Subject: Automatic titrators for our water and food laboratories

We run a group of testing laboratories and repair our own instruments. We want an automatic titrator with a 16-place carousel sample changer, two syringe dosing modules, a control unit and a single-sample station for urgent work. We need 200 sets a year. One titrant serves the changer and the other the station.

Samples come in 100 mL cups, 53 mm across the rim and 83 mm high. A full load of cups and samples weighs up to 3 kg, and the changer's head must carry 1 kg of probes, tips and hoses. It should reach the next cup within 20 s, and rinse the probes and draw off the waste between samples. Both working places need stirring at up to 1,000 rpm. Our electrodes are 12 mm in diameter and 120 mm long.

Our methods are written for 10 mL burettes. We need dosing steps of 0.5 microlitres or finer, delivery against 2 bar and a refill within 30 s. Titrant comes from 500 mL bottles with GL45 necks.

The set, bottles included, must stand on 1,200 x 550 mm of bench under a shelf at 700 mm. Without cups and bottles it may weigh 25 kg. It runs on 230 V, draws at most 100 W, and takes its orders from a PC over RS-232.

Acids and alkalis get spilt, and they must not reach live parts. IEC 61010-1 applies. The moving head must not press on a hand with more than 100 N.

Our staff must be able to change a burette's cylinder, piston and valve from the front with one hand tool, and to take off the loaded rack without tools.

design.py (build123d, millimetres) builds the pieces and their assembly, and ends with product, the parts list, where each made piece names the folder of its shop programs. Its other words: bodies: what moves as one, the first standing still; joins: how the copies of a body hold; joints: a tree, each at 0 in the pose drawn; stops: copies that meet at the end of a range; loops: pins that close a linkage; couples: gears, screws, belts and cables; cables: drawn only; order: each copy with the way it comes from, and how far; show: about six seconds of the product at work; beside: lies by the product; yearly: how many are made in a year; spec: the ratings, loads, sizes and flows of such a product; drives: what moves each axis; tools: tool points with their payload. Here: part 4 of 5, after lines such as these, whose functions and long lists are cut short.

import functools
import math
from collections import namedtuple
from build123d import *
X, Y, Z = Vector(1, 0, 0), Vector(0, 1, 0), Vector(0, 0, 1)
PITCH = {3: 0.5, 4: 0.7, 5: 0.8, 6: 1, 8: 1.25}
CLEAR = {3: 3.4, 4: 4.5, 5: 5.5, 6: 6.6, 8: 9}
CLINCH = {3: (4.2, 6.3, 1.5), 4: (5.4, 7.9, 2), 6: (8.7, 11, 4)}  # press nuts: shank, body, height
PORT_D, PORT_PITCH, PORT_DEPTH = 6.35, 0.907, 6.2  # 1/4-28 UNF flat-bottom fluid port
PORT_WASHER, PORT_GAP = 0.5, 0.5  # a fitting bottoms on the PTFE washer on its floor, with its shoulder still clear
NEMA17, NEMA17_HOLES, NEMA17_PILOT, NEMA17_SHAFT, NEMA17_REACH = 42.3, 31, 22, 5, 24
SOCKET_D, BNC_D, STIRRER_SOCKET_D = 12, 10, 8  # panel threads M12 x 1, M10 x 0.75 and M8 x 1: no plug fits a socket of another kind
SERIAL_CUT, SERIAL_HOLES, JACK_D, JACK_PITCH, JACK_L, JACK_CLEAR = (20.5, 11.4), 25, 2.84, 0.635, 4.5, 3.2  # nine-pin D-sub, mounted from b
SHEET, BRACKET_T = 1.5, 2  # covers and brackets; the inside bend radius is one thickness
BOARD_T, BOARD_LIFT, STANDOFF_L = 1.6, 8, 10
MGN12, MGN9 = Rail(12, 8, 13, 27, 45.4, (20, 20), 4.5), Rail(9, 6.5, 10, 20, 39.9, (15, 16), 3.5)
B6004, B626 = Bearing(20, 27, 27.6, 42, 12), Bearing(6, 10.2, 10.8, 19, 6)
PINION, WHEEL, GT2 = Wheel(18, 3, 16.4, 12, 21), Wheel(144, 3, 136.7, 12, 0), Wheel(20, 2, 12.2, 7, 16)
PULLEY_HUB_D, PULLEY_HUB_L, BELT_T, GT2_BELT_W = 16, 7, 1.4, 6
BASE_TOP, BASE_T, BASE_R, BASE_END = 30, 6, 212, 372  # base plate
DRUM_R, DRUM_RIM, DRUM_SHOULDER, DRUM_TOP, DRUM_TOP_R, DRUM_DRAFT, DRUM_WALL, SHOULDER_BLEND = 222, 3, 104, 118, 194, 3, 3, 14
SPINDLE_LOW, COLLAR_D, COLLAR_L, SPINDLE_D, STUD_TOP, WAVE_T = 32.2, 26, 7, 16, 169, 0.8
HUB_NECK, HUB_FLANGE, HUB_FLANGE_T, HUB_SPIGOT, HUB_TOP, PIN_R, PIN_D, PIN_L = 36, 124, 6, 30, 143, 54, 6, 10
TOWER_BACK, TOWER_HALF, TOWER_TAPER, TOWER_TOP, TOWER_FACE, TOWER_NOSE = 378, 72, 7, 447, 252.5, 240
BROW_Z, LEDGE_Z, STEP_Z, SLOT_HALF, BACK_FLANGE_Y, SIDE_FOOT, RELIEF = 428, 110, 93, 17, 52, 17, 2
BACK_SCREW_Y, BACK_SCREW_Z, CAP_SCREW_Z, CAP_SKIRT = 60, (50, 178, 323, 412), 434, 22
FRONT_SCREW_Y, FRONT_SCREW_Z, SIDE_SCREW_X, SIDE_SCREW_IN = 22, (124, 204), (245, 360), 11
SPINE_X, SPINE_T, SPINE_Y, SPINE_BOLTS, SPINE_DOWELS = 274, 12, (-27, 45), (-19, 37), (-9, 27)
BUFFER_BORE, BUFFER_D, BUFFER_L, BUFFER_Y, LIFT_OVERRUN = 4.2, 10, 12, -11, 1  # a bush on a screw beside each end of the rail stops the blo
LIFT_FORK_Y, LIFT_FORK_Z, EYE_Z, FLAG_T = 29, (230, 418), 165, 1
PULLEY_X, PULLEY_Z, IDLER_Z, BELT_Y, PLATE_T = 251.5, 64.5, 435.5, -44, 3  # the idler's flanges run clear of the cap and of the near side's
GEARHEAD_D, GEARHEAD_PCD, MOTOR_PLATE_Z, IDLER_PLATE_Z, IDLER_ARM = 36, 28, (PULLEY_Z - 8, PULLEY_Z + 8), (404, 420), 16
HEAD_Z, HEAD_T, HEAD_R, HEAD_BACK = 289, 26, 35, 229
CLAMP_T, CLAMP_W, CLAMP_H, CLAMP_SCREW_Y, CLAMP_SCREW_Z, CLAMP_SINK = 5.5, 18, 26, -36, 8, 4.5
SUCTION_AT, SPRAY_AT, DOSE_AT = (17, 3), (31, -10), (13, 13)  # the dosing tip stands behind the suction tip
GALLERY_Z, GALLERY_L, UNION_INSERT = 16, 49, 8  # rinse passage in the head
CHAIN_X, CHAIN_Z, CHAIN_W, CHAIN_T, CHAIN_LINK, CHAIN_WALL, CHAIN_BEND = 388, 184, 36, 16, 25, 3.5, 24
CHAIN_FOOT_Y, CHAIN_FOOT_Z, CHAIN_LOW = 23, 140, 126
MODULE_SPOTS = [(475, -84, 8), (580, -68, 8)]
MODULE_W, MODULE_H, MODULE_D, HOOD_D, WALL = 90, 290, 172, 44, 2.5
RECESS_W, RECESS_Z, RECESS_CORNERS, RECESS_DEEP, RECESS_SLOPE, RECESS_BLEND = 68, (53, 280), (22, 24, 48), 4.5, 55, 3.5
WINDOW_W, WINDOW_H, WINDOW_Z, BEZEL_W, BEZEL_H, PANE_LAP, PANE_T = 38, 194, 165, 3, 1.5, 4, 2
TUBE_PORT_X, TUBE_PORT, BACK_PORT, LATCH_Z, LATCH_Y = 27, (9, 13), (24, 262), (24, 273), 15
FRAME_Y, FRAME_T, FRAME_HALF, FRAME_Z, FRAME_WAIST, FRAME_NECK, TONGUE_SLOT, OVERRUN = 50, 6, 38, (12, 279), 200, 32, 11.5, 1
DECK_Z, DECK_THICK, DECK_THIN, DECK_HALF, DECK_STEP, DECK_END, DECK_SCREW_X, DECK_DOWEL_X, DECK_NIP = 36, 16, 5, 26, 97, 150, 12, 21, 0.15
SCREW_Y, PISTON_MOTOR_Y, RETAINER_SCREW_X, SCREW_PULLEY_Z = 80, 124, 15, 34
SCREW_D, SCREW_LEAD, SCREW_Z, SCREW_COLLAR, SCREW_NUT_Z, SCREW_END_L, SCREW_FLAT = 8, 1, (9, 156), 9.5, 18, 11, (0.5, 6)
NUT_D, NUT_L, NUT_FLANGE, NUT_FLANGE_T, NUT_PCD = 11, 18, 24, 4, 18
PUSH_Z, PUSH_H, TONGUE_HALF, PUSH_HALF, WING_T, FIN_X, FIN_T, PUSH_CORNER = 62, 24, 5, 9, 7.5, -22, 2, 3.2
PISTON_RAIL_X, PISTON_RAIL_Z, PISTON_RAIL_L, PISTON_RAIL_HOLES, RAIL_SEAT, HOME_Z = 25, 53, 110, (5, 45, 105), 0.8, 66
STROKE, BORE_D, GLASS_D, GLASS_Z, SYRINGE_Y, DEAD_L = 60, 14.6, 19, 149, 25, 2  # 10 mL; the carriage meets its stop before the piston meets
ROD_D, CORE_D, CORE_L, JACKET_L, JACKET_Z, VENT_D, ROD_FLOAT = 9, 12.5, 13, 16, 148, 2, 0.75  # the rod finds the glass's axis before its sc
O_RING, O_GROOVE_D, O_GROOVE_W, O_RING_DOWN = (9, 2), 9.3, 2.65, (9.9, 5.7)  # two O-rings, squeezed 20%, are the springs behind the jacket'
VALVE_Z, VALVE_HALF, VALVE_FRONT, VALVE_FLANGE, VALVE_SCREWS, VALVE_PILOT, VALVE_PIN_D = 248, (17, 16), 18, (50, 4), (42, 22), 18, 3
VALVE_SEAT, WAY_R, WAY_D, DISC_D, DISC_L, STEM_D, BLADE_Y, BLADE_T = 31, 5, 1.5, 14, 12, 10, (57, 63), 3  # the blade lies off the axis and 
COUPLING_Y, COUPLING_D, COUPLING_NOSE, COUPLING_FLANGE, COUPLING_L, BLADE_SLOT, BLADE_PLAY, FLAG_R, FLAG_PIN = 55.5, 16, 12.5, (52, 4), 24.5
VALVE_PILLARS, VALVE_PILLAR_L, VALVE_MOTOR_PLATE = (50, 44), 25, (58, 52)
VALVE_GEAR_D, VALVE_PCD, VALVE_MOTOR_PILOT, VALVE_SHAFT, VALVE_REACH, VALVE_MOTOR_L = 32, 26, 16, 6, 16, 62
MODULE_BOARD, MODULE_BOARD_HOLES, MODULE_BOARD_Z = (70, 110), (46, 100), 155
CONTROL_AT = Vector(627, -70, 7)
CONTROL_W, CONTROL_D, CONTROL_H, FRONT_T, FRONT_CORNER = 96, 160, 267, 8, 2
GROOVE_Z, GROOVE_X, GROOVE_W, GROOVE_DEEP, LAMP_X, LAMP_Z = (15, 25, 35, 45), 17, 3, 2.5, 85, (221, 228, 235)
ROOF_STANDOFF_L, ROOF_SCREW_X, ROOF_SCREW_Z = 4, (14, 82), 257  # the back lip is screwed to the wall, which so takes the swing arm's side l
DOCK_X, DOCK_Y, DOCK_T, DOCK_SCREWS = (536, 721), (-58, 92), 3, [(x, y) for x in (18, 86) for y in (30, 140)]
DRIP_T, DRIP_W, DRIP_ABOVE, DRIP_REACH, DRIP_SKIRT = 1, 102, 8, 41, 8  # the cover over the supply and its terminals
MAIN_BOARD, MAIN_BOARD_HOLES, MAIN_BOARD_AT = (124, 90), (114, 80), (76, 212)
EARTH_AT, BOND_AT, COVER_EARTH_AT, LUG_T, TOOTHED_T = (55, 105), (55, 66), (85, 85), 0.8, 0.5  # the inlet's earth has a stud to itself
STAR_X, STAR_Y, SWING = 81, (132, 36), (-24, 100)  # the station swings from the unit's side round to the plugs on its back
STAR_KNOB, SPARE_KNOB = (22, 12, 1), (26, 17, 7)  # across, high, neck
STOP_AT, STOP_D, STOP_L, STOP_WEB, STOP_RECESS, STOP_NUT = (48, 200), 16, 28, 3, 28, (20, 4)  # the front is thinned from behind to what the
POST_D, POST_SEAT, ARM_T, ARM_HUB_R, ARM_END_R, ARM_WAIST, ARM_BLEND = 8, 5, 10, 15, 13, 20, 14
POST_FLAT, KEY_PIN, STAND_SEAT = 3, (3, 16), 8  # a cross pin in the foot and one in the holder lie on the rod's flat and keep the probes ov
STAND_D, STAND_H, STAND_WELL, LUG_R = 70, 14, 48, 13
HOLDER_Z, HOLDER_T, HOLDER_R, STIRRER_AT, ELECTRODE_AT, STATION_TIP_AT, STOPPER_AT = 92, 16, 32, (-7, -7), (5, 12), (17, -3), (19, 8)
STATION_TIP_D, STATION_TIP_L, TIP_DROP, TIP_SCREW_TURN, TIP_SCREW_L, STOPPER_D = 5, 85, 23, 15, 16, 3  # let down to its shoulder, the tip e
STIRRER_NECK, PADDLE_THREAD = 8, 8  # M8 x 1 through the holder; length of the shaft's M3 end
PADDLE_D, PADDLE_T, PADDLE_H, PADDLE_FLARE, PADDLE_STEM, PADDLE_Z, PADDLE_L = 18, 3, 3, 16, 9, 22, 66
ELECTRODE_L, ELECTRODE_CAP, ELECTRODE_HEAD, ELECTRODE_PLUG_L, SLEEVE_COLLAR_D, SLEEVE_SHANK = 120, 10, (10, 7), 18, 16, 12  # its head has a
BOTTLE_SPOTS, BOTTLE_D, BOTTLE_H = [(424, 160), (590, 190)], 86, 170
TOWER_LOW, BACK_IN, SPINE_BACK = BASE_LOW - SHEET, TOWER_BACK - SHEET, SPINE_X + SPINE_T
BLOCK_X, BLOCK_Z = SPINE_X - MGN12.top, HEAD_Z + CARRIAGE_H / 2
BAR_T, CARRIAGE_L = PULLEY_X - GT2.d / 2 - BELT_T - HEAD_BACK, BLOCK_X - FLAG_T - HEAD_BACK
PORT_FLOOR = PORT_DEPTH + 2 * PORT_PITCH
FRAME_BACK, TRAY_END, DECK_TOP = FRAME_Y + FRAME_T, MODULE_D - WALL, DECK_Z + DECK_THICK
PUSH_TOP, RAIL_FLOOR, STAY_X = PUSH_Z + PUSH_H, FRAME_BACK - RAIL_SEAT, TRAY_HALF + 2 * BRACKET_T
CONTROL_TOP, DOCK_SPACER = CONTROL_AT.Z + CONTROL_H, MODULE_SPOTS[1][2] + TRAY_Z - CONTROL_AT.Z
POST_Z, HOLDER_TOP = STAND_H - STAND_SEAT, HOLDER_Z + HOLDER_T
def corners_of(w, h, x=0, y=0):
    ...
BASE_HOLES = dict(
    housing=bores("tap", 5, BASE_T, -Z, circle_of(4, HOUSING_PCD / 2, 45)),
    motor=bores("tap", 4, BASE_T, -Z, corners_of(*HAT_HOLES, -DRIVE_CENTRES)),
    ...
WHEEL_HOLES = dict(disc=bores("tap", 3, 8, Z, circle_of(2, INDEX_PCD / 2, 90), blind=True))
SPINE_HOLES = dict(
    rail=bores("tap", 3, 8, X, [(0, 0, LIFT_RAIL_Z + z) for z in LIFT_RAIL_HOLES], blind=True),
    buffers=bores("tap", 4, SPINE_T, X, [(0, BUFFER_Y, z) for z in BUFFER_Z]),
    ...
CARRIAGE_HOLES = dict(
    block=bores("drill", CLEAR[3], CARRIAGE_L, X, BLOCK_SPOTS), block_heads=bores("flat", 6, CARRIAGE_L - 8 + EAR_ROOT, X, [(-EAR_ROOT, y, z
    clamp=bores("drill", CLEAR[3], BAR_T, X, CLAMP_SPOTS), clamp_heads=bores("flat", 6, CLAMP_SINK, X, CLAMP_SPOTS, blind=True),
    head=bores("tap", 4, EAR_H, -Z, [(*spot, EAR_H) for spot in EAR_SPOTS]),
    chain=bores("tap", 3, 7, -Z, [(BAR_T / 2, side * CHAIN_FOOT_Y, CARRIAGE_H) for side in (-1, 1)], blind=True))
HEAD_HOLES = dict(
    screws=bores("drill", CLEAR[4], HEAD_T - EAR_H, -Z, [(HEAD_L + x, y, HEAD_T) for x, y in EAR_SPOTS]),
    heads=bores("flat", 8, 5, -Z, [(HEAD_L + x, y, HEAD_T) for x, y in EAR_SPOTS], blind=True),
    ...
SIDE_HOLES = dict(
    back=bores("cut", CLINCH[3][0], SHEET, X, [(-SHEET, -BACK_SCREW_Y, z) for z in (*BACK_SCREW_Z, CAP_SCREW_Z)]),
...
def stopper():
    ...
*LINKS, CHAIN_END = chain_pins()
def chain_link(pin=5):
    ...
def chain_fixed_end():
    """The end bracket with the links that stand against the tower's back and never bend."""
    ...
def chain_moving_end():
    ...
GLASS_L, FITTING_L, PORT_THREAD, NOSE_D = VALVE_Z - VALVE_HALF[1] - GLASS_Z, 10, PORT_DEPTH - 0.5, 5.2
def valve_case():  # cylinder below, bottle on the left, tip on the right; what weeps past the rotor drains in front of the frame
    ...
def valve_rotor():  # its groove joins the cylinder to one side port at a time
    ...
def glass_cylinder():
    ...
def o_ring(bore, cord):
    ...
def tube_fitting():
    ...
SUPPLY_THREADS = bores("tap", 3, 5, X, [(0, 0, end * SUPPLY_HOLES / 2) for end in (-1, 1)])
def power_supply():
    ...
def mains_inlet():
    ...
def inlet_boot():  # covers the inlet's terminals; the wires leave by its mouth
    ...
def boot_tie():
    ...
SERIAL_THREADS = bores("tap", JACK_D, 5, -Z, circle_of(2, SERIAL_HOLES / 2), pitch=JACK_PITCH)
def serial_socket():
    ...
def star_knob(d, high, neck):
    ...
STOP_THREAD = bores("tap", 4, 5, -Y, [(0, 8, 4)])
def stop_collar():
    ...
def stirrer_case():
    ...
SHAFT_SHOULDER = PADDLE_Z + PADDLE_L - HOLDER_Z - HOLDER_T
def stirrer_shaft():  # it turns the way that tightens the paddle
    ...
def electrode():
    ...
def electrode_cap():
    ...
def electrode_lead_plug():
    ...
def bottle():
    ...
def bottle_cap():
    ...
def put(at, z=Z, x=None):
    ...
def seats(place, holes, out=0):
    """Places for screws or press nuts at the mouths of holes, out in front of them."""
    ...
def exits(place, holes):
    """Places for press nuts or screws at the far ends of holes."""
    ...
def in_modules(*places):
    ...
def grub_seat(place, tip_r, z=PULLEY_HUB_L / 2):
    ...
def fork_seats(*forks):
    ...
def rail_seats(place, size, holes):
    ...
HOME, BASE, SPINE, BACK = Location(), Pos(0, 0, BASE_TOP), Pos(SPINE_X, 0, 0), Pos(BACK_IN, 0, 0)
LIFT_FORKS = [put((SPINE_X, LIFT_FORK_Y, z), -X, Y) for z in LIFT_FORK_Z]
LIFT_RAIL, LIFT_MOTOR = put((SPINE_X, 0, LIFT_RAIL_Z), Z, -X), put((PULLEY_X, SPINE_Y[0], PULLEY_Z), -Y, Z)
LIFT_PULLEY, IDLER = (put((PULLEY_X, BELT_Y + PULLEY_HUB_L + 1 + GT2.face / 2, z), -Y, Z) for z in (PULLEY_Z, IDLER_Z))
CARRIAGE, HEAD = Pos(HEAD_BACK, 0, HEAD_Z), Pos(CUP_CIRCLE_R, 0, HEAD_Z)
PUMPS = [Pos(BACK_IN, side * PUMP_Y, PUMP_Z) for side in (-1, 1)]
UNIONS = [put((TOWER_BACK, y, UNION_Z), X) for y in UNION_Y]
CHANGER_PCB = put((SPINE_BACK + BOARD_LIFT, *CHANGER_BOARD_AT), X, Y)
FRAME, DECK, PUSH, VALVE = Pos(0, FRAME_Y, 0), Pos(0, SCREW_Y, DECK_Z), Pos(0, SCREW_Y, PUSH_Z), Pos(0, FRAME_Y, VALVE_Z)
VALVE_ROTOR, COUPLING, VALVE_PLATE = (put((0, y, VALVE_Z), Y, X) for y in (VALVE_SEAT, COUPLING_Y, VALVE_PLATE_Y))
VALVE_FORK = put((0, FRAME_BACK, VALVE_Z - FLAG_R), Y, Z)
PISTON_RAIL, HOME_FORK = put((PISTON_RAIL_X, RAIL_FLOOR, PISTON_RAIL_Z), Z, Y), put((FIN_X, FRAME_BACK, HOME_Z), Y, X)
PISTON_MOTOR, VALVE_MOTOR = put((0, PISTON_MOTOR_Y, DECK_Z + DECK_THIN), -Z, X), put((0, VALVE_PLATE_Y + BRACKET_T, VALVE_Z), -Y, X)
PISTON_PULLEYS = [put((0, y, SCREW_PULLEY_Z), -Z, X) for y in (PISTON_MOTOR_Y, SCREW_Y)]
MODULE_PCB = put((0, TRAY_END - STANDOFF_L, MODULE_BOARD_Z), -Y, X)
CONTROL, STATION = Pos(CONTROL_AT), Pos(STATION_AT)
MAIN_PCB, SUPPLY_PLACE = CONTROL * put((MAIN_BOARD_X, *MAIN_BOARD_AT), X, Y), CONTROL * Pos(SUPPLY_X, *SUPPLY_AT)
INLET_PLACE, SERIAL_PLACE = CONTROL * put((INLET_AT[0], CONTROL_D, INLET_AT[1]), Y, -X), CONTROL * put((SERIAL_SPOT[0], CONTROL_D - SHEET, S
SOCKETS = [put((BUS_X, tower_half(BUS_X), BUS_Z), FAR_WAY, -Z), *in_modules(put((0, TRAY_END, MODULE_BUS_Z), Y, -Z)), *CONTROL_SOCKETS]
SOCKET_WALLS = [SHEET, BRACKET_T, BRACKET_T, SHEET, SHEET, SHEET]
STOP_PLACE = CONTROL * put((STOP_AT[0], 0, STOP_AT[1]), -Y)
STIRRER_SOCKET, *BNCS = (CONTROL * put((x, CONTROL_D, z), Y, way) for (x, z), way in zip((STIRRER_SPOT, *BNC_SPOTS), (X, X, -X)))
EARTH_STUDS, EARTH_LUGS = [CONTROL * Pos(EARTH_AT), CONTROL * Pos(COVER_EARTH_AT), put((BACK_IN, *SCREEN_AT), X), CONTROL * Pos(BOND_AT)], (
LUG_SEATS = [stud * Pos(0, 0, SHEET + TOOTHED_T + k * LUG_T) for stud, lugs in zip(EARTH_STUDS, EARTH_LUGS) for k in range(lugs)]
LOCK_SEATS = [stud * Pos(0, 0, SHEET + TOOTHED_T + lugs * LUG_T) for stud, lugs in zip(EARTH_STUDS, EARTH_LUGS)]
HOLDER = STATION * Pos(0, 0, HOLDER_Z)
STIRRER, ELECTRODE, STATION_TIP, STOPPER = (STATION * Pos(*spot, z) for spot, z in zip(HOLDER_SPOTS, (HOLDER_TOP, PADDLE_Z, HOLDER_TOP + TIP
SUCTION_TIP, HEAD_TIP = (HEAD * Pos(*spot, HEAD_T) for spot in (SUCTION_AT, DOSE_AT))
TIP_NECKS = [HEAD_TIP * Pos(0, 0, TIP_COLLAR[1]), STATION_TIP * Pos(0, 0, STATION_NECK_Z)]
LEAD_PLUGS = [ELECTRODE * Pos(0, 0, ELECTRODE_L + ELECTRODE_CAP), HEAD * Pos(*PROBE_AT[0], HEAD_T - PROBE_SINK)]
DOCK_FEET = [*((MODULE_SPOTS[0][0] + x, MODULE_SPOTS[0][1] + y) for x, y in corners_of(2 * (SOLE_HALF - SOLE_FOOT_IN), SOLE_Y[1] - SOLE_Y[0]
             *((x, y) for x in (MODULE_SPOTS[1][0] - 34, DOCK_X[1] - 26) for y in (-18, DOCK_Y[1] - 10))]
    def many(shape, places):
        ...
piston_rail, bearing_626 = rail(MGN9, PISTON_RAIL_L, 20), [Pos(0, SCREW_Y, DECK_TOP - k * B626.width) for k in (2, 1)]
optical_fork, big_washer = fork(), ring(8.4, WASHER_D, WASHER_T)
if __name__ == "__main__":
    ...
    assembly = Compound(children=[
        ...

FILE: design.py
        *many(cap_screw(4, 20), seats(SPINE, SPINE_HOLES["buffers"], BUFFER_L)),  # Buffer screw with thread lock
        *many(optical_fork, LIFT_FORKS),  # Lift limit switch
        *many(cap_screw(3, 8), fork_seats(*LIFT_FORKS)),  # Lift fork screw
        put((TOWER_FACE + 3, 0, EYE_Z), X) * dowel(8, 42),  # Cup sensor-1
        put((SPINE_BACK, 0, EYE_Z), X) * nut(8, 13, 4),  # Cup sensor nut-1
        *many(pillar(3, 5.5, SPINE_X - TOWER_FACE - SHEET), seats(SPINE, SPINE_HOLES["pillars"])),  # Cover pillar
        Pos(PULLEY_X, SPINE_Y[0] - PLATE_T, PULLEY_Z) * make_lift_motor_plate(),  # Lift motor plate-1
        Pos(PULLEY_X, SPINE_Y[0] - PLATE_T, IDLER_Z) * make_idler_plate(),  # Idler plate-1
        *many(cap_screw(4, 10), seats(SPINE, SPINE_HOLES["motor"] + SPINE_HOLES["idler"], PLATE_T)),  # Plate screw
        LIFT_MOTOR * gearmotor_case(GEARHEAD_D, 34, NEMA17, 59, NEMA17_PILOT, 8, LIFT_GEAR_THREADS),  # Lift gearmotor-1
        LIFT_MOTOR * gearmotor_output(8, 20),  # Lift gearmotor shaft-1
        *many(cap_screw(3, 8), seats(LIFT_MOTOR, LIFT_GEAR_THREADS, PLATE_T)),  # Lift motor screw with thread lock
        LIFT_PULLEY * pulley(GT2, 8),  # Lift pulley-1
        put((PULLEY_X, SPINE_Y[0] - PLATE_T, IDLER_Z), -Y, X) * idler_stud(),  # Idler stud-1
        put((PULLEY_X, SPINE_Y[0], IDLER_Z), Y, X) * lock_nut(5, 8, 4.7, 1.5),  # Idler nut-1
        IDLER * pulley(GT2, 5.06, hub=False),  # Idler pulley-1
        put((PULLEY_X, BELT_Y, PULLEY_Z), -Y, Z) * belt(GT2, GT2, IDLER_Z - PULLEY_Z, GT2_BELT_W),  # Lift belt-1
        Pos(BLOCK_X - FLAG_T, 0, BLOCK_Z) * make_lift_flag(),  # Lift flag-1
        CARRIAGE * make_lift_carriage(),  # Lift carriage-1
        *many(cap_screw(3, 12), seats(CARRIAGE, CARRIAGE_HOLES["block"], 8 - CARRIAGE_L)),  # Carriage screw
        Pos(HEAD_BACK + BAR_T, BELT_Y, BLOCK_Z) * make_belt_clamp(),  # Belt clamp-1
        *many(cap_screw(3, 16), seats(CARRIAGE, CARRIAGE_HOLES["clamp"], -CLAMP_SINK)),  # Clamp screw
        *many(pillar(3, 5.5, BOARD_LIFT), seats(SPINE, SPINE_HOLES["board"])),  # Board pillar
        CHANGER_PCB * make_changer_board(),  # Changer board-1
        *many(cap_screw(3, 6), seats(SPINE, SPINE_HOLES["board"], BOARD_LIFT + BOARD_T)),  # Changer board screw
        BACK * make_near_side(),  # Tower near side-1
        BACK * make_far_side(),  # Tower far side-1
        *many(press_nut(3), [place for y in (0, 2 * BACK_SCREW_Y) for place in seats(BACK * Pos(0, y, 0), SIDE_HOLES["back"])]),  # Side press nut
        *many(button_screw(3, 6), seats(BASE, BASE_HOLES["sides"], SHEET)),  # Side screw
        Pos(TOWER_NOSE, 0, STEP_Z) * make_tower_step(),  # Tower step-1
        *many(button_screw(3, 8), [put((TOWER_FACE - SHEET * (z == FRONT_SCREW_Z[0]), side * FRONT_SCREW_Y, z), -X) for z in FRONT_SCREW_Z for side in (-1, 1)]),  # Face screw

        BACK * make_tower_back(),  # Tower back-1
        Pos(TOWER_BACK, 0, TOWER_TOP) * make_tower_cap(),  # Tower cap-1
        *many(button_screw(3, 6), exits(BACK, BACK_HOLES["sides"]) + exits(Pos(TOWER_BACK, 0, TOWER_TOP), CAP_HOLES["back"])),  # Back screw
        *many(press_nut(3), seats(BACK, BACK_HOLES["chain"])),  # Back press nut
        *many(pump(), PUMPS),  # Pump
        *many(button_screw(3, 8), exits(BACK, BACK_HOLES["pumps"])),  # Pump screw
        *many(panel_socket(SOCKET_D, 6, through=True), UNIONS),  # Tube union
        *many(release_collar(), [place * Pos(0, 0, SOCKET_OUT) for place in UNIONS]),  # Tube union collar
        *many(nut(SOCKET_D, 18, 6), [place * Pos(0, 0, -SHEET - 6) for place in UNIONS]),  # Union nut
        HEAD * make_head(),  # Head-1
        *many(cap_screw(4, 20), seats(HEAD, HEAD_HOLES["heads"], -5)),  # Head screw with thread lock
        seats(HEAD, HEAD_HOLES["plug"], -0.5)[0] * set_screw(5, 10),  # Gallery plug-1
        HEAD * Pos(*SPRAY_AT, HEAD_T) * insert(6, UNION_INSERT),  # Union insert-1
        HEAD * Pos(*SPRAY_AT, HEAD_T) * spray_union(),  # Spray union-1
        HEAD * Pos(*SPRAY_AT, HEAD_T + 12) * release_collar(),  # Spray union collar-1
        SUCTION_TIP * tip(SUCTION_L, SUCTION_BORE, 8, tube_spigot()),  # Suction tip-1
        SUCTION_TIP * Pos(0, 0, TIP_COLLAR[1] + PORT_GAP) * suction_nut(),  # Suction tip nut-1
        HEAD_TIP * tip(HEAD_TIP_L, WAY_D, 6, tube_neck(TIP_COLLAR[1])),  # Head dosing tip-1
        TIP_NECKS[0] * Pos(0, 0, PORT_GAP) * tip_nut(*HEAD_NUT),  # Head tip nut-1
        *many(ferrule(), [neck * Pos(0, 0, NECK_L - FERRULE_CONE) for neck in TIP_NECKS]),  # Tip ferrule
        put((CHAIN_X, 0, CHAIN_LOW), Y, Z) * chain_fixed_end(),  # Chain fixed end-1
        *many(chain_link(), LINKS),  # Chain link
        CHAIN_END * chain_moving_end(),  # Chain moving end-1
        *many(cap_screw(3, 8), seats(CARRIAGE, CARRIAGE_HOLES["chain"], 2)),  # Chain top screw
        *many(cap_screw(3, 8), exits(BACK * Pos(2, 0, 0), BACK_HOLES["chain"])),  # Chain back screw
        *many(make_drive_frame(), in_modules(FRAME)),  # Drive frame
        *many(piston_rail, in_modules(PISTON_RAIL)),  # Piston rail
        *many(rail_block(MGN9), in_modules(put((PISTON_RAIL_X, RAIL_FLOOR, PUSH_Z + PUSH_H / 2), Z, Y))),  # Piston rail block
        *many(cap_screw(3, 8), in_modules(*rail_seats(PISTON_RAIL, MGN9, PISTON_RAIL_HOLES))),  # Piston rail screw
        *many(optical_fork, in_modules(HOME_FORK)),  # Piston home switch
        *many(cap_screw(3, 8), in_modules(*fork_seats(HOME_FORK))),  # Home fork screw
        *many(make_push_carriage(), in_modules(PUSH)),  # Push carriage
        *many(cap_screw(3, 10), in_modules(*exits(PUSH, PUSH_HOLES["block"]))),  # Push screw
        *many(make_drive_deck(), in_modules(DECK)),  # Drive deck
        *many(cap_screw(4, 12), in_modules(*seats(FRAME, FRAME_HOLES["deck"]))),  # Deck screw
        *many(dowel(4, 12), in_modules(*[FRAME * put(bore.at, bore.way) for bore in FRAME_HOLES["dowels"]])),  # Deck dowel
        *many(ring(B626.outer, B626.d, B626.width), in_modules(*bearing_626)),  # Screw bearing outer ring
        *many(ring(B626.bore, B626.inner, B626.width), in_modules(*bearing_626)),  # Screw bearing inner ring
        *many(make_bearing_retainer(), in_modules(Pos(0, SCREW_Y, DECK_TOP))),  # Bearing retainer
        *many(button_screw(3, 6), in_modules(*seats(DECK, DECK_HOLES["retainer"], BRACKET_T + DECK_NIP))),  # Retainer screw
        *many(make_lead_screw(), in_modules(Pos(0, SCREW_Y, DECK_TOP))),  # Lead screw
        *many(ring(6.2, 10, DECK_TOP - 2 * B626.width - SCREW_PULLEY_Z), in_modules(Pos(0, SCREW_Y, SCREW_PULLEY_Z))),  # Screw spacer
        *many(pulley(GT2, B626.bore), in_modules(PISTON_PULLEYS[1])),  # Screw pulley
        *many(lock_nut(6, 10, 5.2, 1.8), in_modules(put((0, SCREW_Y, SCREW_NUT_Z), -Z))),  # Bearing nut
        *many(stepper_stator(40), in_modules(PISTON_MOTOR)),  # Piston motor stator
        *many(stepper_rotor(40), in_modules(PISTON_MOTOR)),  # Piston motor rotor
        *many(cap_screw(3, 8), in_modules(*seats(PISTON_MOTOR, NEMA17_THREADS, DECK_THIN))),  # Piston motor screw with thread lock
        *many(pulley(GT2, NEMA17_SHAFT), in_modules(PISTON_PULLEYS[0])),  # Piston motor pulley
        *many(set_screw(3, 5), in_modules(grub_seat(PISTON_PULLEYS[0], 2), grub_seat(PISTON_PULLEYS[1], FLAT_X))),  # Pulley set screw with thread lock
        *many(belt(GT2, GT2, PISTON_MOTOR_Y - SCREW_Y, GT2_BELT_W), in_modules(put((0, SCREW_Y, SCREW_PULLEY_Z - PULLEY_HUB_L - 1 - GT2.face / 2), Z, Y))),  # Piston belt
        *many(make_lead_nut(), in_modules(Pos(0, SCREW_Y, PUSH_TOP))),  # Lead nut
        *many(cap_screw(3, 10), in_modules(*seats(PUSH, PUSH_HOLES["flange"], NUT_FLANGE_T))),  # Nut screw
        *many(optical_fork, in_modules(VALVE_FORK)),  # Valve home switch
        *many(cap_screw(3, 8), in_modules(*fork_seats(VALVE_FORK))),  # Valve fork screw
        *many(pillar(3, 5.5, VALVE_PILLAR_L), in_modules(*seats(FRAME, FRAME_HOLES["pillars"]))),  # Valve motor pillar
        *many(make_valve_motor_plate(), in_modules(VALVE_PLATE)),  # Valve motor plate
        *many(cap_screw(3, 8), in_modules(*seats(FRAME, FRAME_HOLES["pillars"], VALVE_PILLAR_L + BRACKET_T))),  # Valve plate screw
        *many(gearmotor_case(VALVE_GEAR_D, 30, 28, VALVE_MOTOR_L, VALVE_MOTOR_PILOT, VALVE_SHAFT, VALVE_GEAR_THREADS), in_modules(VALVE_MOTOR)),  # Valve gearmotor
        *many(gearmotor_output(VALVE_SHAFT, VALVE_REACH), in_modules(VALVE_MOTOR)),  # Valve gearmotor shaft
        *many(button_screw(3, 6), in_modules(*seats(VALVE_MOTOR, VALVE_GEAR_THREADS, BRACKET_T))),  # Valve motor screw with thread lock
        *many(make_valve_coupling(), in_modules(COUPLING)),  # Valve coupling
        *many(set_screw(3, 5), in_modules(grub_seat(COUPLING, VALVE_SHAFT / 2 - 0.5, COUPLING_GRUB_Z))),  # Coupling set screw with thread lock
        *many(dowel(*FLAG_PIN), in_modules(COUPLING * Pos(0, FLAG_R, COUPLING_BACK - FLAG_PIN[1]))),  # Valve flag pin
        *many(valve_case(), in_modules(VALVE)),  # Syringe valve
        *many(valve_rotor(), in_modules(VALVE_ROTOR)),  # Syringe valve rotor
        *many(cap_screw(3, 10), in_modules(*exits(VALVE, VALVE_HOLES["screws"]))),  # Valve screw
        *many(ring(WAY_D, NOSE_D, PORT_WASHER), in_modules(*seats(VALVE, VALVE_HOLES["ports"], -PORT_FLOOR))),  # Port washer
        *many(tube_fitting(), in_modules(*seats(VALVE, VALVE_HOLES["ports"][1:]))),  # Tube fitting
        *many(glass_cylinder(), in_modules(Pos(0, SYRINGE_Y, VALVE_Z - VALVE_HALF[1]))),  # Glass cylinder
        *many(make_piston_rod(), in_modules(Pos(0, SYRINGE_Y, PUSH_TOP))),  # Piston rod
        *many(o_ring(*O_RING), in_modules(*[Pos(0, SYRINGE_Y, PUSH_TOP + z) for z in O_RING_Z])),  # Piston O-ring
        *many(make_piston_jacket(), in_modules(Pos(0, SYRINGE_Y, JACKET_Z))),  # Piston jacket
        *many(thumb_screw(30), in_modules(*exits(PUSH, PUSH_HOLES["rod"]))),  # Piston thumb screw
        *many(pillar(3, 5.5, FRAME_Y - LATCH_Y), in_modules(*seats(FRAME, FRAME_HOLES["latches"]))),  # Latch pillar
        *many(make_module_tray(), in_modules(HOME)),  # Module tray
        *many(press_nut(4), in_modules(*seats(HOME, TRAY_HOLES["frame"] + TRAY_HOLES["feet"]))),  # Tray press nut M4
        *many(press_nut(3), in_modules(*seats(HOME, TRAY_HOLES["body"]))),  # Tray press nut M3
        *many(ring(3, CLINCH[3][0], STANDOFF_L), in_modules(*[put(bore.at, bore.way) for bore in TRAY_HOLES["board"]])),  # Tray standoff
        *many(cap_screw(4, 12), in_modules(*seats(FRAME, FRAME_HOLES["tray"]))),  # Tray screw
        *many(press_nut(4), in_modules(*seats(HOME, TRAY_HOLES["stays"]))),  # Tab press nut
        *many(make_frame_stay(), in_modules(Pos(-STAY_X - BRACKET_T, 0, 0), Pos(STAY_X, 0, 0))),  # Frame stay
        *many(cap_screw(3, 8), in_modules(*seats(FRAME, FRAME_EDGE_HOLES["stays"], BRACKET_T))),  # Stay frame screw
        *many(button_screw(4, 8), in_modules(*[place * Pos(0, 0, BRACKET_T) for place in exits(HOME, TRAY_HOLES["stays"])])),  # Stay tab screw
        *many(make_module_board(), in_modules(MODULE_PCB)),  # Module board
        *many(cap_screw(3, 6), in_modules(*[MODULE_PCB * Pos(*spot, BOARD_T) for spot in corners_of(*MODULE_BOARD_HOLES)])),  # Module board screw
        *many(make_body(), in_modules(HOME)),  # Module body
        *many(button_screw(3, 8), in_modules(*[put((x, MODULE_D, z), Y) for x, z in BODY_SCREW_SPOTS])),  # Body screw
        *many(make_hood(), in_modules(HOME)),  # Hood
        *many(make_window(), in_modules(put((0, RECESS_DEEP + WALL, WINDOW_Z), Y, X))),  # Window
        *many(ring(0, 6, 3), in_modules(*[put((0, LATCH_Y, z), -Y) for z in LATCH_Z])),  # Hood magnet
        *many(ring(CLEAR[4], 10, DOCK_SPACER), in_modules(*exits(HOME, TRAY_HOLES["feet"]))),  # Dock spacer
        Pos(MODULE_SPOTS[0]) * make_module_sole(),  # Module foot plate-1
        CONTROL * make_dock_plate(),  # Dock plate-1
        *many(turned((0, -4), (10.1, -4), (12, 0), (0, 0)), [Pos(*spot, CONTROL_AT.Z - DOCK_T) for spot in DOCK_FEET]),  # Dock foot
        *many(sunk_screw(4, 16), seats(Pos(MODULE_SPOTS[0]), SOLE_HOLES["module"]) + seats(CONTROL, DOCK_HOLES["module"])),  # Module dock screw
        *many(sunk_screw(4, 8), seats(CONTROL, DOCK_HOLES["control"])),  # Control dock screw
        CONTROL * make_control_chassis(),  # Control chassis-1
        *many(press_nut(4), seats(CONTROL, CHASSIS_HOLES["dock"] + COVER_HOLES["dock"])),  # Control press nut M4
        *many(press_nut(3), seats(CONTROL, CHASSIS_HOLES["inlet"] + COVER_HOLES["back"])),  # Control press nut M3
        *many(press_nut(6), seats(CONTROL, COVER_HOLES["stars"])),  # Control press nut M6
        *many(ring(3, CLINCH[3][0], STANDOFF_L), [CONTROL * put(bore.at, bore.way) for bore in CHASSIS_HOLES["board"]]),  # Control standoff
        *many(ring(3, CLINCH[3][0], ROOF_STANDOFF_L), [CONTROL * put(bore.at, bore.way) for bore in CHASSIS_HOLES["roof"]]),  # Roof standoff
        *many(turned((0, 0), (4, 0), (4, 9.5), (3.1, 10), (0, 10)), EARTH_STUDS),  # Earth stud
        *many(ring(4.3, 8, TOOTHED_T), [stud * Pos(0, 0, SHEET) for stud in EARTH_STUDS]),  # Earth toothed washer
        *many(ring(4.3, 9, LUG_T), LUG_SEATS),  # Earth lug
        *many(ring(4.3, 9, TOOTHED_T), LOCK_SEATS),  # Earth spring washer
        *many(nut(4, 7, 3.2), [seat * Pos(0, 0, TOOTHED_T) for seat in LOCK_SEATS]),  # Earth nut
        CONTROL * make_control_front(),  # Control front-1
        *many(insert(3, 4), seats(CONTROL, FRONT_HOLES["inserts"])),  # Front insert
        *many(cap_screw(3, 5), seats(CONTROL, CHASSIS_HOLES["front"])),  # Front screw
        *many(lamp(), [CONTROL * put((LAMP_X, 4, z), -Y) for z in LAMP_Z]),  # Lamp
        STOP_PLACE * stop_button(),  # Stop button-1
        STOP_PLACE * Pos(0, 0, -STOP_WEB - STOP_NUT[1]) * nut(STOP_D, *STOP_NUT),  # Stop button nut-1
        SUPPLY_PLACE * Pos(-DRIP_T, 0, 0) * make_drip_cover(),  # Drip cover-1
        SUPPLY_PLACE * power_supply(),  # Power supply-1
        *many(button_screw(3, 6), seats(CONTROL, CHASSIS_HOLES["supply"])),  # Supply screw
        MAIN_PCB * make_main_board(),  # Main board-1
        *many(cap_screw(3, 6), [MAIN_PCB * Pos(*spot, BOARD_T) for spot in corners_of(*MAIN_BOARD_HOLES)]),  # Main board screw
        INLET_PLACE * mains_inlet(),  # Mains inlet-1
        INLET_PLACE * inlet_boot(),  # Inlet boot-1
        INLET_PLACE * boot_tie(),  # Boot cable tie-1
        *many(button_screw(3, 8), exits(CONTROL * Pos(0, 3, 0), CHASSIS_HOLES["inlet"])),  # Inlet screw
        SERIAL_PLACE * serial_socket(),  # Serial socket-1
        *many(pillar(JACK_D, 4.75, JACK_L), seats(SERIAL_PLACE, SERIAL_THREADS, SHEET)),  # Serial jack post
        *many(panel_socket(SOCKET_D, 8), SOCKETS),  # Bus socket
        *many(nut(SOCKET_D, 18, 6), [place * Pos(0, 0, -t - 6) for place, t in zip(SOCKETS, SOCKET_WALLS)]),  # Socket nut
        *many(angled_plug(SOCKET_D), SOCKETS),  # Bus plug
        STIRRER_SOCKET * panel_socket(STIRRER_SOCKET_D, 5),  # Stirrer socket-1
        STIRRER_SOCKET * Pos(0, 0, -SHEET - 4) * nut(STIRRER_SOCKET_D, 13, 4),  # Stirrer socket nut-1
        STIRRER_SOCKET * angled_plug(STIRRER_SOCKET_D),  # Stirrer plug-1
        *many(panel_socket(BNC_D, 7), BNCS),  # Electrode socket
        *many(nut(BNC_D, 16, 5), [place * Pos(0, 0, -SHEET - 5) for place in BNCS]),  # Electrode socket nut
        *many(angled_plug(BNC_D), BNCS),  # Electrode plug
        CONTROL * make_control_cover(),  # Control cover-1
        *many(button_screw(3, 6), seats(CONTROL, CHASSIS_HOLES["cover"] + COVER_HOLES["lip"])),  # Cover screw
        STATION * make_station_foot(),  # Station foot-1
        STATION * Pos(0, 0, POST_Z) * make_station_rod(),  # Station rod-1
        STATION * Pos(0, 0, CONTROL_TOP) * make_swing_arm(),  # Swing arm-1
        *many(sunk_screw(4, 16), seats(STATION, STAND_HOLES["screw"]) + seats(STATION * Pos(0, 0, CONTROL_TOP), ARM_HOLES["screw"])),  # Rod screw with thread lock
        CONTROL * Pos(STAR_X, STAR_Y[0], CONTROL_H + ARM_T) * star_knob(*STAR_KNOB),  # Star knob-1
        CONTROL * Pos(STAR_X, STAR_Y[1], CONTROL_H) * star_knob(*SPARE_KNOB),  # Spare star knob-1
        HOLDER * Pos(0, 0, -8) * stop_collar(),  # Stop collar-1
        HOLDER * put((0, POST_FLAT + 5, -4), Y) * set_screw(4, 5),  # Collar set screw-1
        HOLDER * make_holder(),  # Holder-1
        *many(dowel(*KEY_PIN), [place * put(bore.at + X * (LUG_R - KEY_PIN[1] / 2), X) for place, (bore,) in ((STATION, STAND_HOLES["key"]), (HOLDER, HOLDER_HOLES["key"]))]),  # Rod key pin
        seats(HOLDER, HOLDER_HOLES["insert"])[0] * insert(4, 8),  # Holder insert-1
        seats(HOLDER, HOLDER_HOLES["insert"], POST_FLAT + 12 - LUG_R)[0] * thumb_screw(12),  # Holder thumb screw-1
        seats(HOLDER, HOLDER_HOLES["tip_screw"], STATION_TIP_D / 2)[0] * tip_screw(),  # Tip thumb screw-1
        STOPPER * stopper(),  # Port stopper-1
        STIRRER * stirrer_case(),  # Rod stirrer motor-1
        STIRRER * stirrer_shaft(),  # Rod stirrer shaft-1

        STATION * Pos(*HOLDER_SPOTS[0], PADDLE_Z) * make_paddle(),  # Paddle-1
        ELECTRODE * electrode(),  # Electrode-1
        ELECTRODE * Pos(0, 0, ELECTRODE_L) * electrode_cap(),  # Electrode cap-1
        *many(electrode_lead_plug(), LEAD_PLUGS),  # Electrode lead plug
        STATION_TIP * sliding_tip(),  # Station dosing tip-1
        TIP_NECKS[1] * Pos(0, 0, PORT_GAP) * tip_nut(*STATION_NUT),  # Station tip nut-1
        STATION * Pos(*HOLDER_SPOTS[1], HOLDER_TOP) * make_electrode_sleeve(),  # Electrode sleeve-1
        *many(bottle(), [Pos(spot) for spot in BOTTLE_SPOTS]),  # Reagent bottle
        *many(bottle_cap(), [Pos(*spot, BOTTLE_H) for spot in BOTTLE_SPOTS]),  # Bottle cap
    ])


# ---------------------------------------------------------------- the product's lists
def copies(name, last, first=1):
    return [f"{name}-{k}" for k in range(first, last + 1)]


def own(name, count, module):
    """The copies that belong to dosing module 1 or 2."""
    return copies(name, count * module, count * (module - 1) + 1)


def thread(d, pitch, a, b, male=False):
    return {"male": male, "d": d, "pitch": pitch, "from": Vector(a), "to": Vector(b)}


def neck_thread(z, male, size=(PORT_D, PORT_PITCH)):
    return thread(*size, (0, 0, z), (0, 0, z + NECK_L), male)


def tapped(holes):
    return [thread(bore.d, bore.pitch, bore.at, bore.at + bore.way * bore.depth) for bore in holes if bore.kind == "tap"]


def made(folder, material, finish, **more):
    return {"folder": folder, "material": material, "finish": finish, **more}


def bought(name, finish, material, grams, threads=None, **more):
    return {"bought": name, "finish": finish, "material": material, "grams": grams, **({"threads": threads} if threads else {}), **more}


def bought_pillar(m, length, grams):
    return bought(f"hexagon spacer M{m} x {length:g}, male-female", "zinc steel", "steel", grams,
                  [thread(m, PITCH[m], (0, 0, 0), (0, 0, -6), True), thread(m, PITCH[m], (0, 0, length), (0, 0, max(1.5, length - 10)))])


def bought_foot(name, grams):
    return bought(name, "black rubber", "rubber", grams, [thread(4, PITCH[4], (0, 0, 0), (0, 0, -6), True)])


def bought_socket(name, d, pitch):
    return bought(name, "nickel", "brass", 12, [thread(d, pitch, (0, 0, 0), (0, 0, -SOCKET_IN), True), thread(d, pitch, (0, 0, SOCKET_OUT), (0, 0, 2), True)])


def bought_plug(name, d, pitch):
    return bought(name, "black plastic", "PA6", 14, [thread(d, pitch, (0, 0, 3), (0, 0, SOCKET_OUT + 1))])


ALUMINIUM, STAINLESS, STEEL, ZINCED, ACETAL = "aluminium 6061-T6", "stainless steel 303", "steel DC01", "galvanised steel DX51D", "acetal (POM)"
WHITE, WHITE_PAINT, BLACK = "#f4f2ee plastic", "#f4f2ee paint", "black plastic"
CAROUSEL_MOTOR = "NEMA 17 stepper motor 42 x 48, 1.8 deg, 0.45 N m, 1.5 A"
STIRRER_MOTOR = "NEMA 17 stepper motor 42 x 25, 1.8 deg, 0.16 N m, 0.7 A"
PISTON_MOTOR_NAME = "NEMA 17 stepper motor 42 x 40, 1.8 deg, 0.4 N m, 1.2 A"
LIFT_MOTOR_NAME = "NEMA 17 stepper motor 42 x 25, 0.13 N m, 1 A, with 14:1 planetary gearbox, 3 N m"
VALVE_MOTOR_NAME = "geared NEMA 11 stepper motor, 0.67 A, 14:1 planetary, 0.65 N m at the output"
VALVE_NAME = "rotary syringe valve, three 1/4-28 ports, lapped ceramic stator and rotor in a steel case with its own spring and thrust bearing, 20 bar, 0.2 N m"
ELECTRODE_NAME = "combined pH electrode 12 x 120 with Pt1000 and plug head"
ROD_STIRRER, FORK_NAME = "rod stirrer, DC motor 24 V 3 W with encoder and suppressor, 1100 rpm", "slotted optical switch 5 V, 3 mm gap, with lead"
STOP_NAME = "latching stop button for a 16 mm hole, 30 mm mushroom head, two break contacts 24 V 3 A, IP65, with nut"
STANDARD = {
    "ISO4762 M3x5": ["Front screw"],
    "ISO4762 M3x6": ["Changer board screw", "Module board screw", "Main board screw"],
    "ISO4762 M3x8": ["Index fork screw", "Lift fork screw", "Lift motor screw with thread lock", "Chain top screw", "Chain back screw", "Piston rail screw", "Home fork screw", "Piston motor screw with thread lock",
                     "Valve fork screw", "Valve plate screw", "Stay frame screw"],
    "ISO4762 M3x10": ["Lift rail screw", "Push screw", "Nut screw", "Valve screw"],
    "ISO4762 M3x12": ["Carriage screw"], "ISO4762 M3x16": ["Clamp screw"],
    "ISO4762 M4x8": ["Bracket screw with thread lock"], "ISO4762 M4x10": ["Plate screw"], "ISO4762 M4x12": ["Deck screw", "Tray screw"], "ISO4762 M4x20": ["Head screw with thread lock", "Buffer screw with thread lock"],
    "ISO4762 M5x14": ["Housing screw"], "ISO4762 M6x16": ["Spine bolt"], "ISO4762 M8x16": ["Spindle end screw with thread lock"],
    "ISO7380 M3x6": ["Index screw with thread lock", "Bridge screw with thread lock", "Side screw", "Retainer screw", "Valve motor screw with thread lock", "Cover screw", "Supply screw"],
    "ISO7380 M3x8": ["Face screw", "Pump screw", "Body screw", "Inlet screw"], "ISO7380 M4x8": ["Stay tab screw"], "ISO7380 M4x10": ["Drum screw"], "NYLON M4": ["Drum washer"],
    "ISO10642 M4x8": ["Control dock screw"], "ISO10642 M4x16": ["Module dock screw", "Rod screw with thread lock"], "ISO10642 M4x20": ["Rack screw"],
    "ISO4026 M3x5": ["Changer set screw with thread lock", "Pulley set screw with thread lock"], "ISO4026 M4x5": ["Collar set screw"],
    "ISO4032 M4": ["Earth nut"], "DIN137 M4": ["Earth spring washer"], "ISO7040 M5": ["Idler nut"], "ISO7040 M6": ["Bearing nut"], "ISO7040 M8": ["Hub nut"],
    "ISO4035 M8x1": ["Cup sensor nut", "Stirrer socket nut"], "ISO4035 M10x0.75": ["Electrode socket nut"], "ISO4035 M12x1": ["Union nut", "Socket nut"],
    "ISO2338 4x12": ["Spine dowel", "Deck dowel"], "ISO2338 6x10": ["Drive pin"],
    "CLINCH M3": ["Fork press nut", "Side press nut", "Back press nut", "Tray press nut M3", "Control press nut M3"], "CLINCH M4": ["Tray press nut M4", "Tab press nut", "Control press nut M4"], "CLINCH M6": ["Control press nut M6"],
    "STANDOFF M3x10": ["Tray standoff", "Control standoff"], "STANDOFF M3x4": ["Roof standoff"], "STUD M4x10": ["Earth stud"],
    "INSERT M3x4": ["Front insert"], "INSERT M4x8": ["Holder insert"], "INSERT M6x8": ["Union insert"], "INSERT M8x12": ["Knob insert"],
    "BEARING 6004": ["Spindle bearing outer ring", "Spindle bearing inner ring"], "BEARING 626": ["Screw bearing outer ring", "Screw bearing inner ring"],
    "MAGNET 15x8": ["Stirrer magnet"], "MAGNET 6x3": ["Hood magnet"], "FOOT 12x4": ["Dock foot"]}

PIECES = {
    "Base plate": made("base_plate", ALUMINIUM, "aluminium"),
    "Drum cover": made("drum_cover", "ABS", WHITE),
    "Bearing housing": made("bearing_housing", ALUMINIUM, "aluminium"),
    "Bearing sleeve": made("bearing_sleeve", ALUMINIUM, "aluminium"),
    "Spindle": made("spindle", STAINLESS, "stainless steel", threads=[thread(8, PITCH[8], (0, 0, STUD_TOP - SPINDLE_LOW), (0, 0, HUB_TOP - SPINDLE_LOW), True)]),
    "Index disc": made("index_disc", "stainless steel 304", "stainless steel"),
    "Hub": made("hub", ALUMINIUM, "aluminium"),
    "Motor bracket": made("motor_bracket", ZINCED, "zinc steel"),
    "Fork bracket": made("fork_bracket", ZINCED, "zinc steel"),
    "Magnet rotor": made("magnet_rotor", ALUMINIUM, "aluminium"),
    "Lower deck": made("lower_deck", "ABS", WHITE),
    "Upper deck": made("upper_deck", "ABS", WHITE),
    "Centre dish": made("centre_dish", "ABS", WHITE),
    "Number ring": made("number_ring", "PET", "#f08a14 plastic"),
    "Rack spacer": made("rack_spacer", ACETAL, WHITE),
    "Rack boss": made("rack_boss", "ABS", WHITE),
    "Rack knob": made("rack_knob", ACETAL, BLACK),
    "Spine": made("spine", ALUMINIUM, "aluminium"),
    "Lift motor plate": made("lift_motor_plate", ZINCED, "zinc steel"),
    "Idler plate": made("idler_plate", ZINCED, "zinc steel"),
    "Lift carriage": made("lift_carriage", ALUMINIUM, "#141414 aluminium"),
    "Belt clamp": made("belt_clamp", ALUMINIUM, "#141414 aluminium"),
    "Lift flag": made("lift_flag", "stainless steel 304", "stainless steel"),
    "Head": made("head", "PP", WHITE),
    "Tower near side": made("tower_near_side", STEEL, WHITE_PAINT),
    "Tower far side": made("tower_far_side", STEEL, WHITE_PAINT),
    "Tower cap": made("tower_cap", STEEL, WHITE_PAINT),
    "Tower step": made("tower_step", STEEL, WHITE_PAINT),
    "Tower back": made("tower_back", STEEL, WHITE_PAINT),
    "Changer board": made("changer_board", "FR4", "green plastic"),
    "Hood": made("hood", "ABS", WHITE),
    "Module body": made("module_body", "ABS", WHITE),
    "Window": made("window", "acrylic", "#140d0a plastic"),
    "Drive frame": made("drive_frame", ALUMINIUM, "aluminium"),
    "Module tray": made("module_tray", ZINCED, "zinc steel"),
    "Drive deck": made("drive_deck", ALUMINIUM, "aluminium"),
    "Bearing retainer": made("bearing_retainer", ZINCED, "zinc steel"),
    "Lead screw": made("lead_screw", STAINLESS, "stainless steel", threads=[thread(SCREW_D, SCREW_LEAD, (0, 0, SCREW_ENDS[1]), (0, 0, SCREW_COLLAR_L + 2 * SCREW_RELIEF), True),
                                                                           thread(6, PITCH[6], (0, 0, SCREW_ENDS[0]), (0, 0, SCREW_ENDS[0] + SCREW_END_L), True)]),
    "Lead nut": made("lead_nut", "phosphor bronze", "bronze", threads=tapped(NUT_HOLES["thread"])),
    "Push carriage": made("push_carriage", ALUMINIUM, "aluminium"),
    "Piston rod": made("piston_rod", STAINLESS, "stainless steel"),
    "Piston jacket": made("piston_jacket", "PTFE", "white plastic"),
    "Valve coupling": made("valve_coupling", ALUMINIUM, "aluminium", threads=tapped(COUPLING_HOLES["grub"])),
    "Valve motor plate": made("valve_motor_plate", ZINCED, "zinc steel"),
    "Module foot plate": made("module_foot_plate", STEEL, WHITE_PAINT),
    "Module board": made("module_board", "FR4", "green plastic"),
    "Control front": made("control_front", "ABS", WHITE),
    "Control chassis": made("control_chassis", STEEL, WHITE_PAINT),
    "Control cover": made("control_cover", STEEL, WHITE_PAINT),
    "Dock plate": made("dock_plate", STEEL, WHITE_PAINT),
    "Main board": made("main_board", "FR4", "green plastic"),
    "Swing arm": made("swing_arm", ACETAL, BLACK),
    "Station rod": made("station_rod", STAINLESS, "stainless steel"),
    "Station foot": made("station_foot", "PP", BLACK),
    "Holder": made("holder", "PP", WHITE, threads=tapped(HOLDER_HOLES["tip_screw"] + HOLDER_HOLES["stirrer"])),
    "Paddle": made("paddle", "PP", "white plastic"),
    "Electrode sleeve": made("electrode_sleeve", "PP", "white plastic"),  # make two a set: the head's comes loose in the box and isn't modelled
    "Frame stay": made("frame_stay", ZINCED, "zinc steel"),
    "Drip cover": made("drip_cover", "stainless steel 304", "stainless steel"),
    **{name: {"bought": size} for size, names in STANDARD.items() for name in names},
    **{name: {"bought": size, "finish": "stainless steel", "material": "stainless steel"}  # within reach of spilt titrant, or in view
       for name, size in (("Rod key pin", "ISO2338 3x16"), ("Valve flag pin", "ISO2338 2x10"), ("Coupling set screw with thread lock", "ISO4026 M3x5"), ("Back screw", "ISO7380 M3x6"))},
    "Gallery plug": {"bought": "ISO4026 M5x10", "finish": "stainless steel", "material": "stainless steel"},  # set with PTFE tape
    "Piston O-ring": {"bought": "ORING 9x2", "finish": "black rubber", "material": "rubber FKM"},
    "Port washer": bought("sealing washer 1.5 x 5.2 x 0.5 for a 1/4-28 port, PTFE", "white plastic", "PTFE", 0.02),
    "Syringe valve": bought(VALVE_NAME, "stainless steel", "stainless steel 316", 150, tapped(VALVE_HOLES["ports"])),
    "Syringe valve rotor": bought(VALVE_NAME, "#e8e4d4 plastic", "ceramic", 15),
    "Lamp": {"bought": "LED 3", "finish": "white plastic"},
    "Changer foot": bought_foot("rubber foot 20 x 24 with M4 stud", 12),
    "Lift buffer": bought("buffer bush 4.2 x 10 x 12, polyurethane rubber, 90 Shore A", "black rubber", "rubber", 1),
    "Circlip": bought("circlip DIN 472 42 x 1.75", "blackened steel", "spring steel", 5, flexible=True),
    "Wave spring": bought("wave spring washer 20 x 26, free height 2, 60 N", "stainless steel", "spring steel", 1, flexible=True),
    "Spindle washer": bought("washer 8.4 x 25 x 2", "stainless steel", "stainless steel", 7),
    "Key": bought("parallel key DIN 6885 A 5 x 5 x 40", "steel", "steel", 8),
    "V-ring": bought("V-ring seal VA-35, FKM, free height 7.5", "black rubber", "rubber FKM", 3),
    "Carousel pulley": bought("timing pulley HTD 3M, 144 teeth, bore 16 with keyway, two M3 in its face", "aluminium", "aluminium", 240, tapped(WHEEL_HOLES["disc"])),
    "Carousel motor pulley": bought("timing pulley HTD 3M, 18 teeth, bore 5", "aluminium", "aluminium", 10, tapped(grub_hole(NEMA17_SHAFT))),
    "Carousel belt": bought("timing belt HTD 510-3M-9, 3 mm pitch", "black rubber", "rubber", 12),
    "Lift pulley": bought("timing pulley GT2, 20 teeth, bore 8", "aluminium", "aluminium", 5, tapped(grub_hole(8))),
    "Screw pulley": bought("timing pulley GT2, 20 teeth, bore 6", "aluminium", "aluminium", 5, tapped(grub_hole(B626.bore))),
    "Piston motor pulley": bought("timing pulley GT2, 20 teeth, bore 5", "aluminium", "aluminium", 6, tapped(grub_hole(NEMA17_SHAFT))),
    "Lift belt": bought("timing belt GT2 782 x 6", "black rubber", "rubber", 7),
    "Piston belt": bought("timing belt GT2 128 x 6", "black rubber", "rubber", 1),
    "Idler stud": bought("GT2 idler, 20 teeth, on ball bearings and an M5 stud", "stainless steel", "stainless steel", 7, [thread(5, PITCH[5], (0, 0, 0), (0, 0, -IDLER_THREAD), True)]),
    "Idler pulley": bought("GT2 idler, 20 teeth, on ball bearings and an M5 stud", "aluminium", "aluminium", 4),
    "Carousel motor stator": bought(CAROUSEL_MOTOR, "dark grey paint", "steel", 280, tapped(NEMA17_THREADS)),
    "Carousel motor rotor": bought(CAROUSEL_MOTOR, "stainless steel", "stainless steel", 90),
    "Stirrer motor stator": bought(STIRRER_MOTOR, "dark grey paint", "steel", 130, tapped(NEMA17_THREADS)),
    "Stirrer motor rotor": bought(STIRRER_MOTOR, "stainless steel", "stainless steel", 35),
    "Piston motor stator": bought(PISTON_MOTOR_NAME, "dark grey paint", "steel", 215, tapped(NEMA17_THREADS)),
    "Piston motor rotor": bought(PISTON_MOTOR_NAME, "stainless steel", "stainless steel", 70),
    "Lift gearmotor": bought(LIFT_MOTOR_NAME, "dark grey paint", "steel", 350, tapped(LIFT_GEAR_THREADS)),
    "Lift gearmotor shaft": bought(LIFT_MOTOR_NAME, "stainless steel", "stainless steel", 22),
    "Valve gearmotor": bought(VALVE_MOTOR_NAME, "dark grey paint", "steel", 225, tapped(VALVE_GEAR_THREADS)),
    "Valve gearmotor shaft": bought(VALVE_MOTOR_NAME, "stainless steel", "stainless steel", 13),
    "Rod stirrer motor": bought(ROD_STIRRER, "aluminium", "aluminium", 70, [thread(STIRRER_NECK, 1, (0, 0, 0), (0, 0, -HOLDER_T), True)]),
    "Rod stirrer shaft": bought(ROD_STIRRER, "steel", "stainless steel", 20, [thread(3, PITCH[3], (0, 0, SHAFT_SHOULDER), (0, 0, SHAFT_SHOULDER - PADDLE_THREAD), True)]),
    "Lift rail": bought("profile rail MGN12H, 210 long, with block", "stainless steel", "stainless steel", 135),
    "Lift rail block": bought("profile rail MGN12H, 210 long, with block", "stainless steel", "stainless steel", 54, tapped(block_threads(MGN12))),
    "Piston rail": bought("profile rail MGN9H, 110 long, with block", "stainless steel", "stainless steel", 42),
    "Piston rail block": bought("profile rail MGN9H, 110 long, with block", "stainless steel", "stainless steel", 26, tapped(block_threads(MGN9))),
    **{name: bought(FORK_NAME, BLACK, "PC", 2) for name in ("Carousel home switch", "Lift limit switch", "Piston home switch", "Valve home switch")},
    "Cup sensor": bought("infrared diffuse sensor M8 x 1, 5 V, with lead", "nickel", "brass", 14, [thread(8, 1, (0, 0, 2), (0, 0, 40), True)]),
    "Drum pillar": bought_pillar(4, DRUM_TOP - DRUM_WALL - BASE_TOP, 26),
    "Cover pillar": bought_pillar(3, SPINE_X - TOWER_FACE - SHEET, 4),
    "Board pillar": bought_pillar(3, BOARD_LIFT, 2),
    "Latch pillar": bought_pillar(3, FRAME_Y - LATCH_Y, 7),
    "Valve motor pillar": bought_pillar(3, VALVE_PILLAR_L, 5),
    "Screw spacer": bought("spacer sleeve 6.2 x 10 x 6", "steel", "steel", 2),
    "Dock spacer": bought("spacer sleeve 4.5 x 10 x 7", "aluminium", "aluminium", 1),
    "Glass cup": bought("titration cup 100 mL, 53 x 83", "clear", "glass", 52),
    "Rinse cup": bought("titration cup 100 mL, 53 x 83, PP", "white plastic", "PP", 20),
    "Stir bar": bought("magnetic stir bar 20 x 6, PTFE coated", "white plastic", "PTFE", 2),  # each sample gets one
    "Pump": bought("diaphragm pump 24 V 5 W, PVDF head, PTFE diaphragm, with suppressor", BLACK, "PP", 130, tapped(PUMP_THREADS)),  # PP stands for its PVDF
    "Tube union": bought("push-in bulkhead union M12 x 1 for 6 mm tube", "stainless steel", "stainless steel 316", 14, [thread(SOCKET_D, 1, (0, 0, 0), (0, 0, -SOCKET_IN), True)]),
    "Tube union collar": bought("push-in bulkhead union M12 x 1 for 6 mm tube", "#2748a8 plastic", "acetal", 0.3),
    "Spray union": bought("push-in fitting M6 with captive seal, for 6 mm tube", "brass", "brass", 5, [thread(6, PITCH[6], (0, 0, 0), (0, 0, -5), True)]),
    "Spray union collar": bought("push-in fitting M6 with captive seal, for 6 mm tube", "#2748a8 plastic", "acetal", 0.3),
    "Suction tip": bought("suction tip M8 x 110 with spigot for 6 x 4 tube", "white plastic", "PTFE", 5,
                          [thread(8, PITCH[8], (0, 0, 0), (0, 0, -16), True), neck_thread(TIP_COLLAR[1], True, SUCTION_THREAD)]),
    "Suction tip nut": bought("cap nut M8 x 0.75 for 6 x 4 tube, PVDF", "white plastic", "PVDF", 1, [neck_thread(0, False, SUCTION_THREAD)]),
    "Head dosing tip": bought("dosing tip M6 x 98 with 1/4-28 compression end for 2.5 mm tube", "white plastic", "PTFE", 4,
                              [thread(6, PITCH[6], (0, 0, 0), (0, 0, -12), True), neck_thread(TIP_COLLAR[1], True)]),
    "Station dosing tip": bought("dosing tip 5 x 85 with 1/4-28 compression end for 2.5 mm tube", "white plastic", "PTFE", 4, [neck_thread(STATION_NECK_Z, True)]),
    "Head tip nut": bought("cap nut 1/4-28 for 2.5 mm tube, PVDF", "white plastic", "PVDF", 0.7, [neck_thread(0, False)]),
    "Station tip nut": bought("round cap nut 1/4-28 for 2.5 mm tube, PVDF", "white plastic", "PVDF", 1.5, [neck_thread(0, False)]),
    "Tip ferrule": bought("cone ferrule for 2.5 mm tube, PTFE", "white plastic", "PTFE", 0.06),
    "Port stopper": bought("silicone stopper for a 3 mm port", "white plastic", "silicone", 0.3),
    **{name: bought("cable chain 11 x 29, 25 mm links, with end brackets", BLACK, "PA6", grams) for name, grams in (("Chain fixed end", 54), ("Chain link", 4), ("Chain moving end", 6))},
    "Glass cylinder": bought("burette cylinder 10 mL, bore 14.6, 1/4-28 end", "clear", "glass", 24, [thread(PORT_D, PORT_PITCH, (0, 0, 0), (0, 0, PORT_THREAD), True)]),  # its threaded end is PCTFE
    "Tube fitting": bought("tube fitting 1/4-28 for 2.5 mm tube, PEEK", "#c9b48a plastic", "PEEK", 1, [thread(PORT_D, PORT_PITCH, (0, 0, 0), (0, 0, -PORT_THREAD), True)]),
    "Piston thumb screw": bought("knurled thumb screw M4 x 30", "stainless steel", "stainless steel", 8, [thread(4, PITCH[4], (0, 0, 0), (0, 0, -30), True)]),
    "Holder thumb screw": bought("knurled thumb screw M4 x 12", "stainless steel", "stainless steel", 6, [thread(4, PITCH[4], (0, 0, 0), (0, 0, -12), True)]),
    "Tip thumb screw": bought("knurled thumb screw M4 x 16, PVDF", "white plastic", "PVDF", 1, [thread(4, PITCH[4], (0, 0, 0), (0, 0, -TIP_SCREW_L), True)]),
    "Cable clip": bought("self-adhesive flat cable clip, 20 wide", "white plastic", "PA6", 1),
    "Earth toothed washer": bought("serrated lock washer DIN 6798 A 4.3", "zinc steel", "spring steel", 0.2),
    "Earth lug": bought("ring terminal M4", "brass", "brass", 0.4),
    "Power supply": bought("enclosed power supply 100-240 V AC to 24 V 4.5 A, 100 W, with overload and thermal cut-out", "aluminium", "aluminium", 340, tapped(SUPPLY_THREADS)),
    "Mains inlet": bought("IEC C14 inlet 250 V with two-pole mains switch and T2A fuse", BLACK, "PA6 V0", 35),
    "Inlet boot": bought("push-on insulating boot 28 x 48, soft PVC", BLACK, "PVC", 12),
    "Boot cable tie": bought("cable tie 200 x 3.6", "white plastic", "PA6", 1),
    "Stop button": bought(STOP_NAME, "red plastic", "PA6", 20, [thread(STOP_D, 1, (0, 0, 0), (0, 0, -12), True)]),
    "Stop button nut": bought(STOP_NAME, BLACK, "PA6", 2, [thread(STOP_D, 1, (0, 0, 0), (0, 0, STOP_NUT[1]))]),
    "Serial socket": bought("D-sub socket, nine pins", "nickel", "steel", 8, tapped(SERIAL_THREADS)),
    "Serial jack post": bought("D-sub jack post 4-40 UNC, male-female", "nickel", "brass", 0.7,
                               [thread(JACK_D, JACK_PITCH, (0, 0, 0), (0, 0, -6), True), thread(JACK_D, JACK_PITCH, (0, 0, JACK_L), (0, 0, 1.5))]),
    "Bus socket": bought_socket("M12 panel socket, four pins, 4 A, keyed", SOCKET_D, 1),
    "Bus plug": bought_plug("M12 angled plug, four pins, 4 A, keyed", SOCKET_D, 1),
    "Stirrer socket": bought_socket("M8 panel socket, four pins, 3 A, keyed", STIRRER_SOCKET_D, 1),
    "Stirrer plug": bought_plug("M8 angled plug, four pins, 3 A, keyed", STIRRER_SOCKET_D, 1),
    "Electrode socket": bought_socket("insulated panel socket M10, one coaxial and two plain contacts", BNC_D, 0.75),
    "Electrode plug": bought_plug("angled plug M10, one coaxial and two plain contacts", BNC_D, 0.75),
    "Electrode lead plug": bought("screw plug for an electrode's head, one coaxial and two plain contacts", "white plastic", "PP", 5, [thread(ELECTRODE_HEAD[0], 1, (0, 0, 0), (0, 0, ELECTRODE_HEAD[1] + 1))]),
    **{name: bought(f"star knob {size[0]} with M6 x 16 stud", BLACK, "PA6", grams, [thread(6, PITCH[6], (0, 0, 0), (0, 0, -16), True)]) for name, size, grams in (("Star knob", STAR_KNOB, 8), ("Spare star knob", SPARE_KNOB, 10))},
    "Stop collar": bought("shaft collar DIN 705 A 8", "stainless steel", "stainless steel", 9, tapped(STOP_THREAD)),
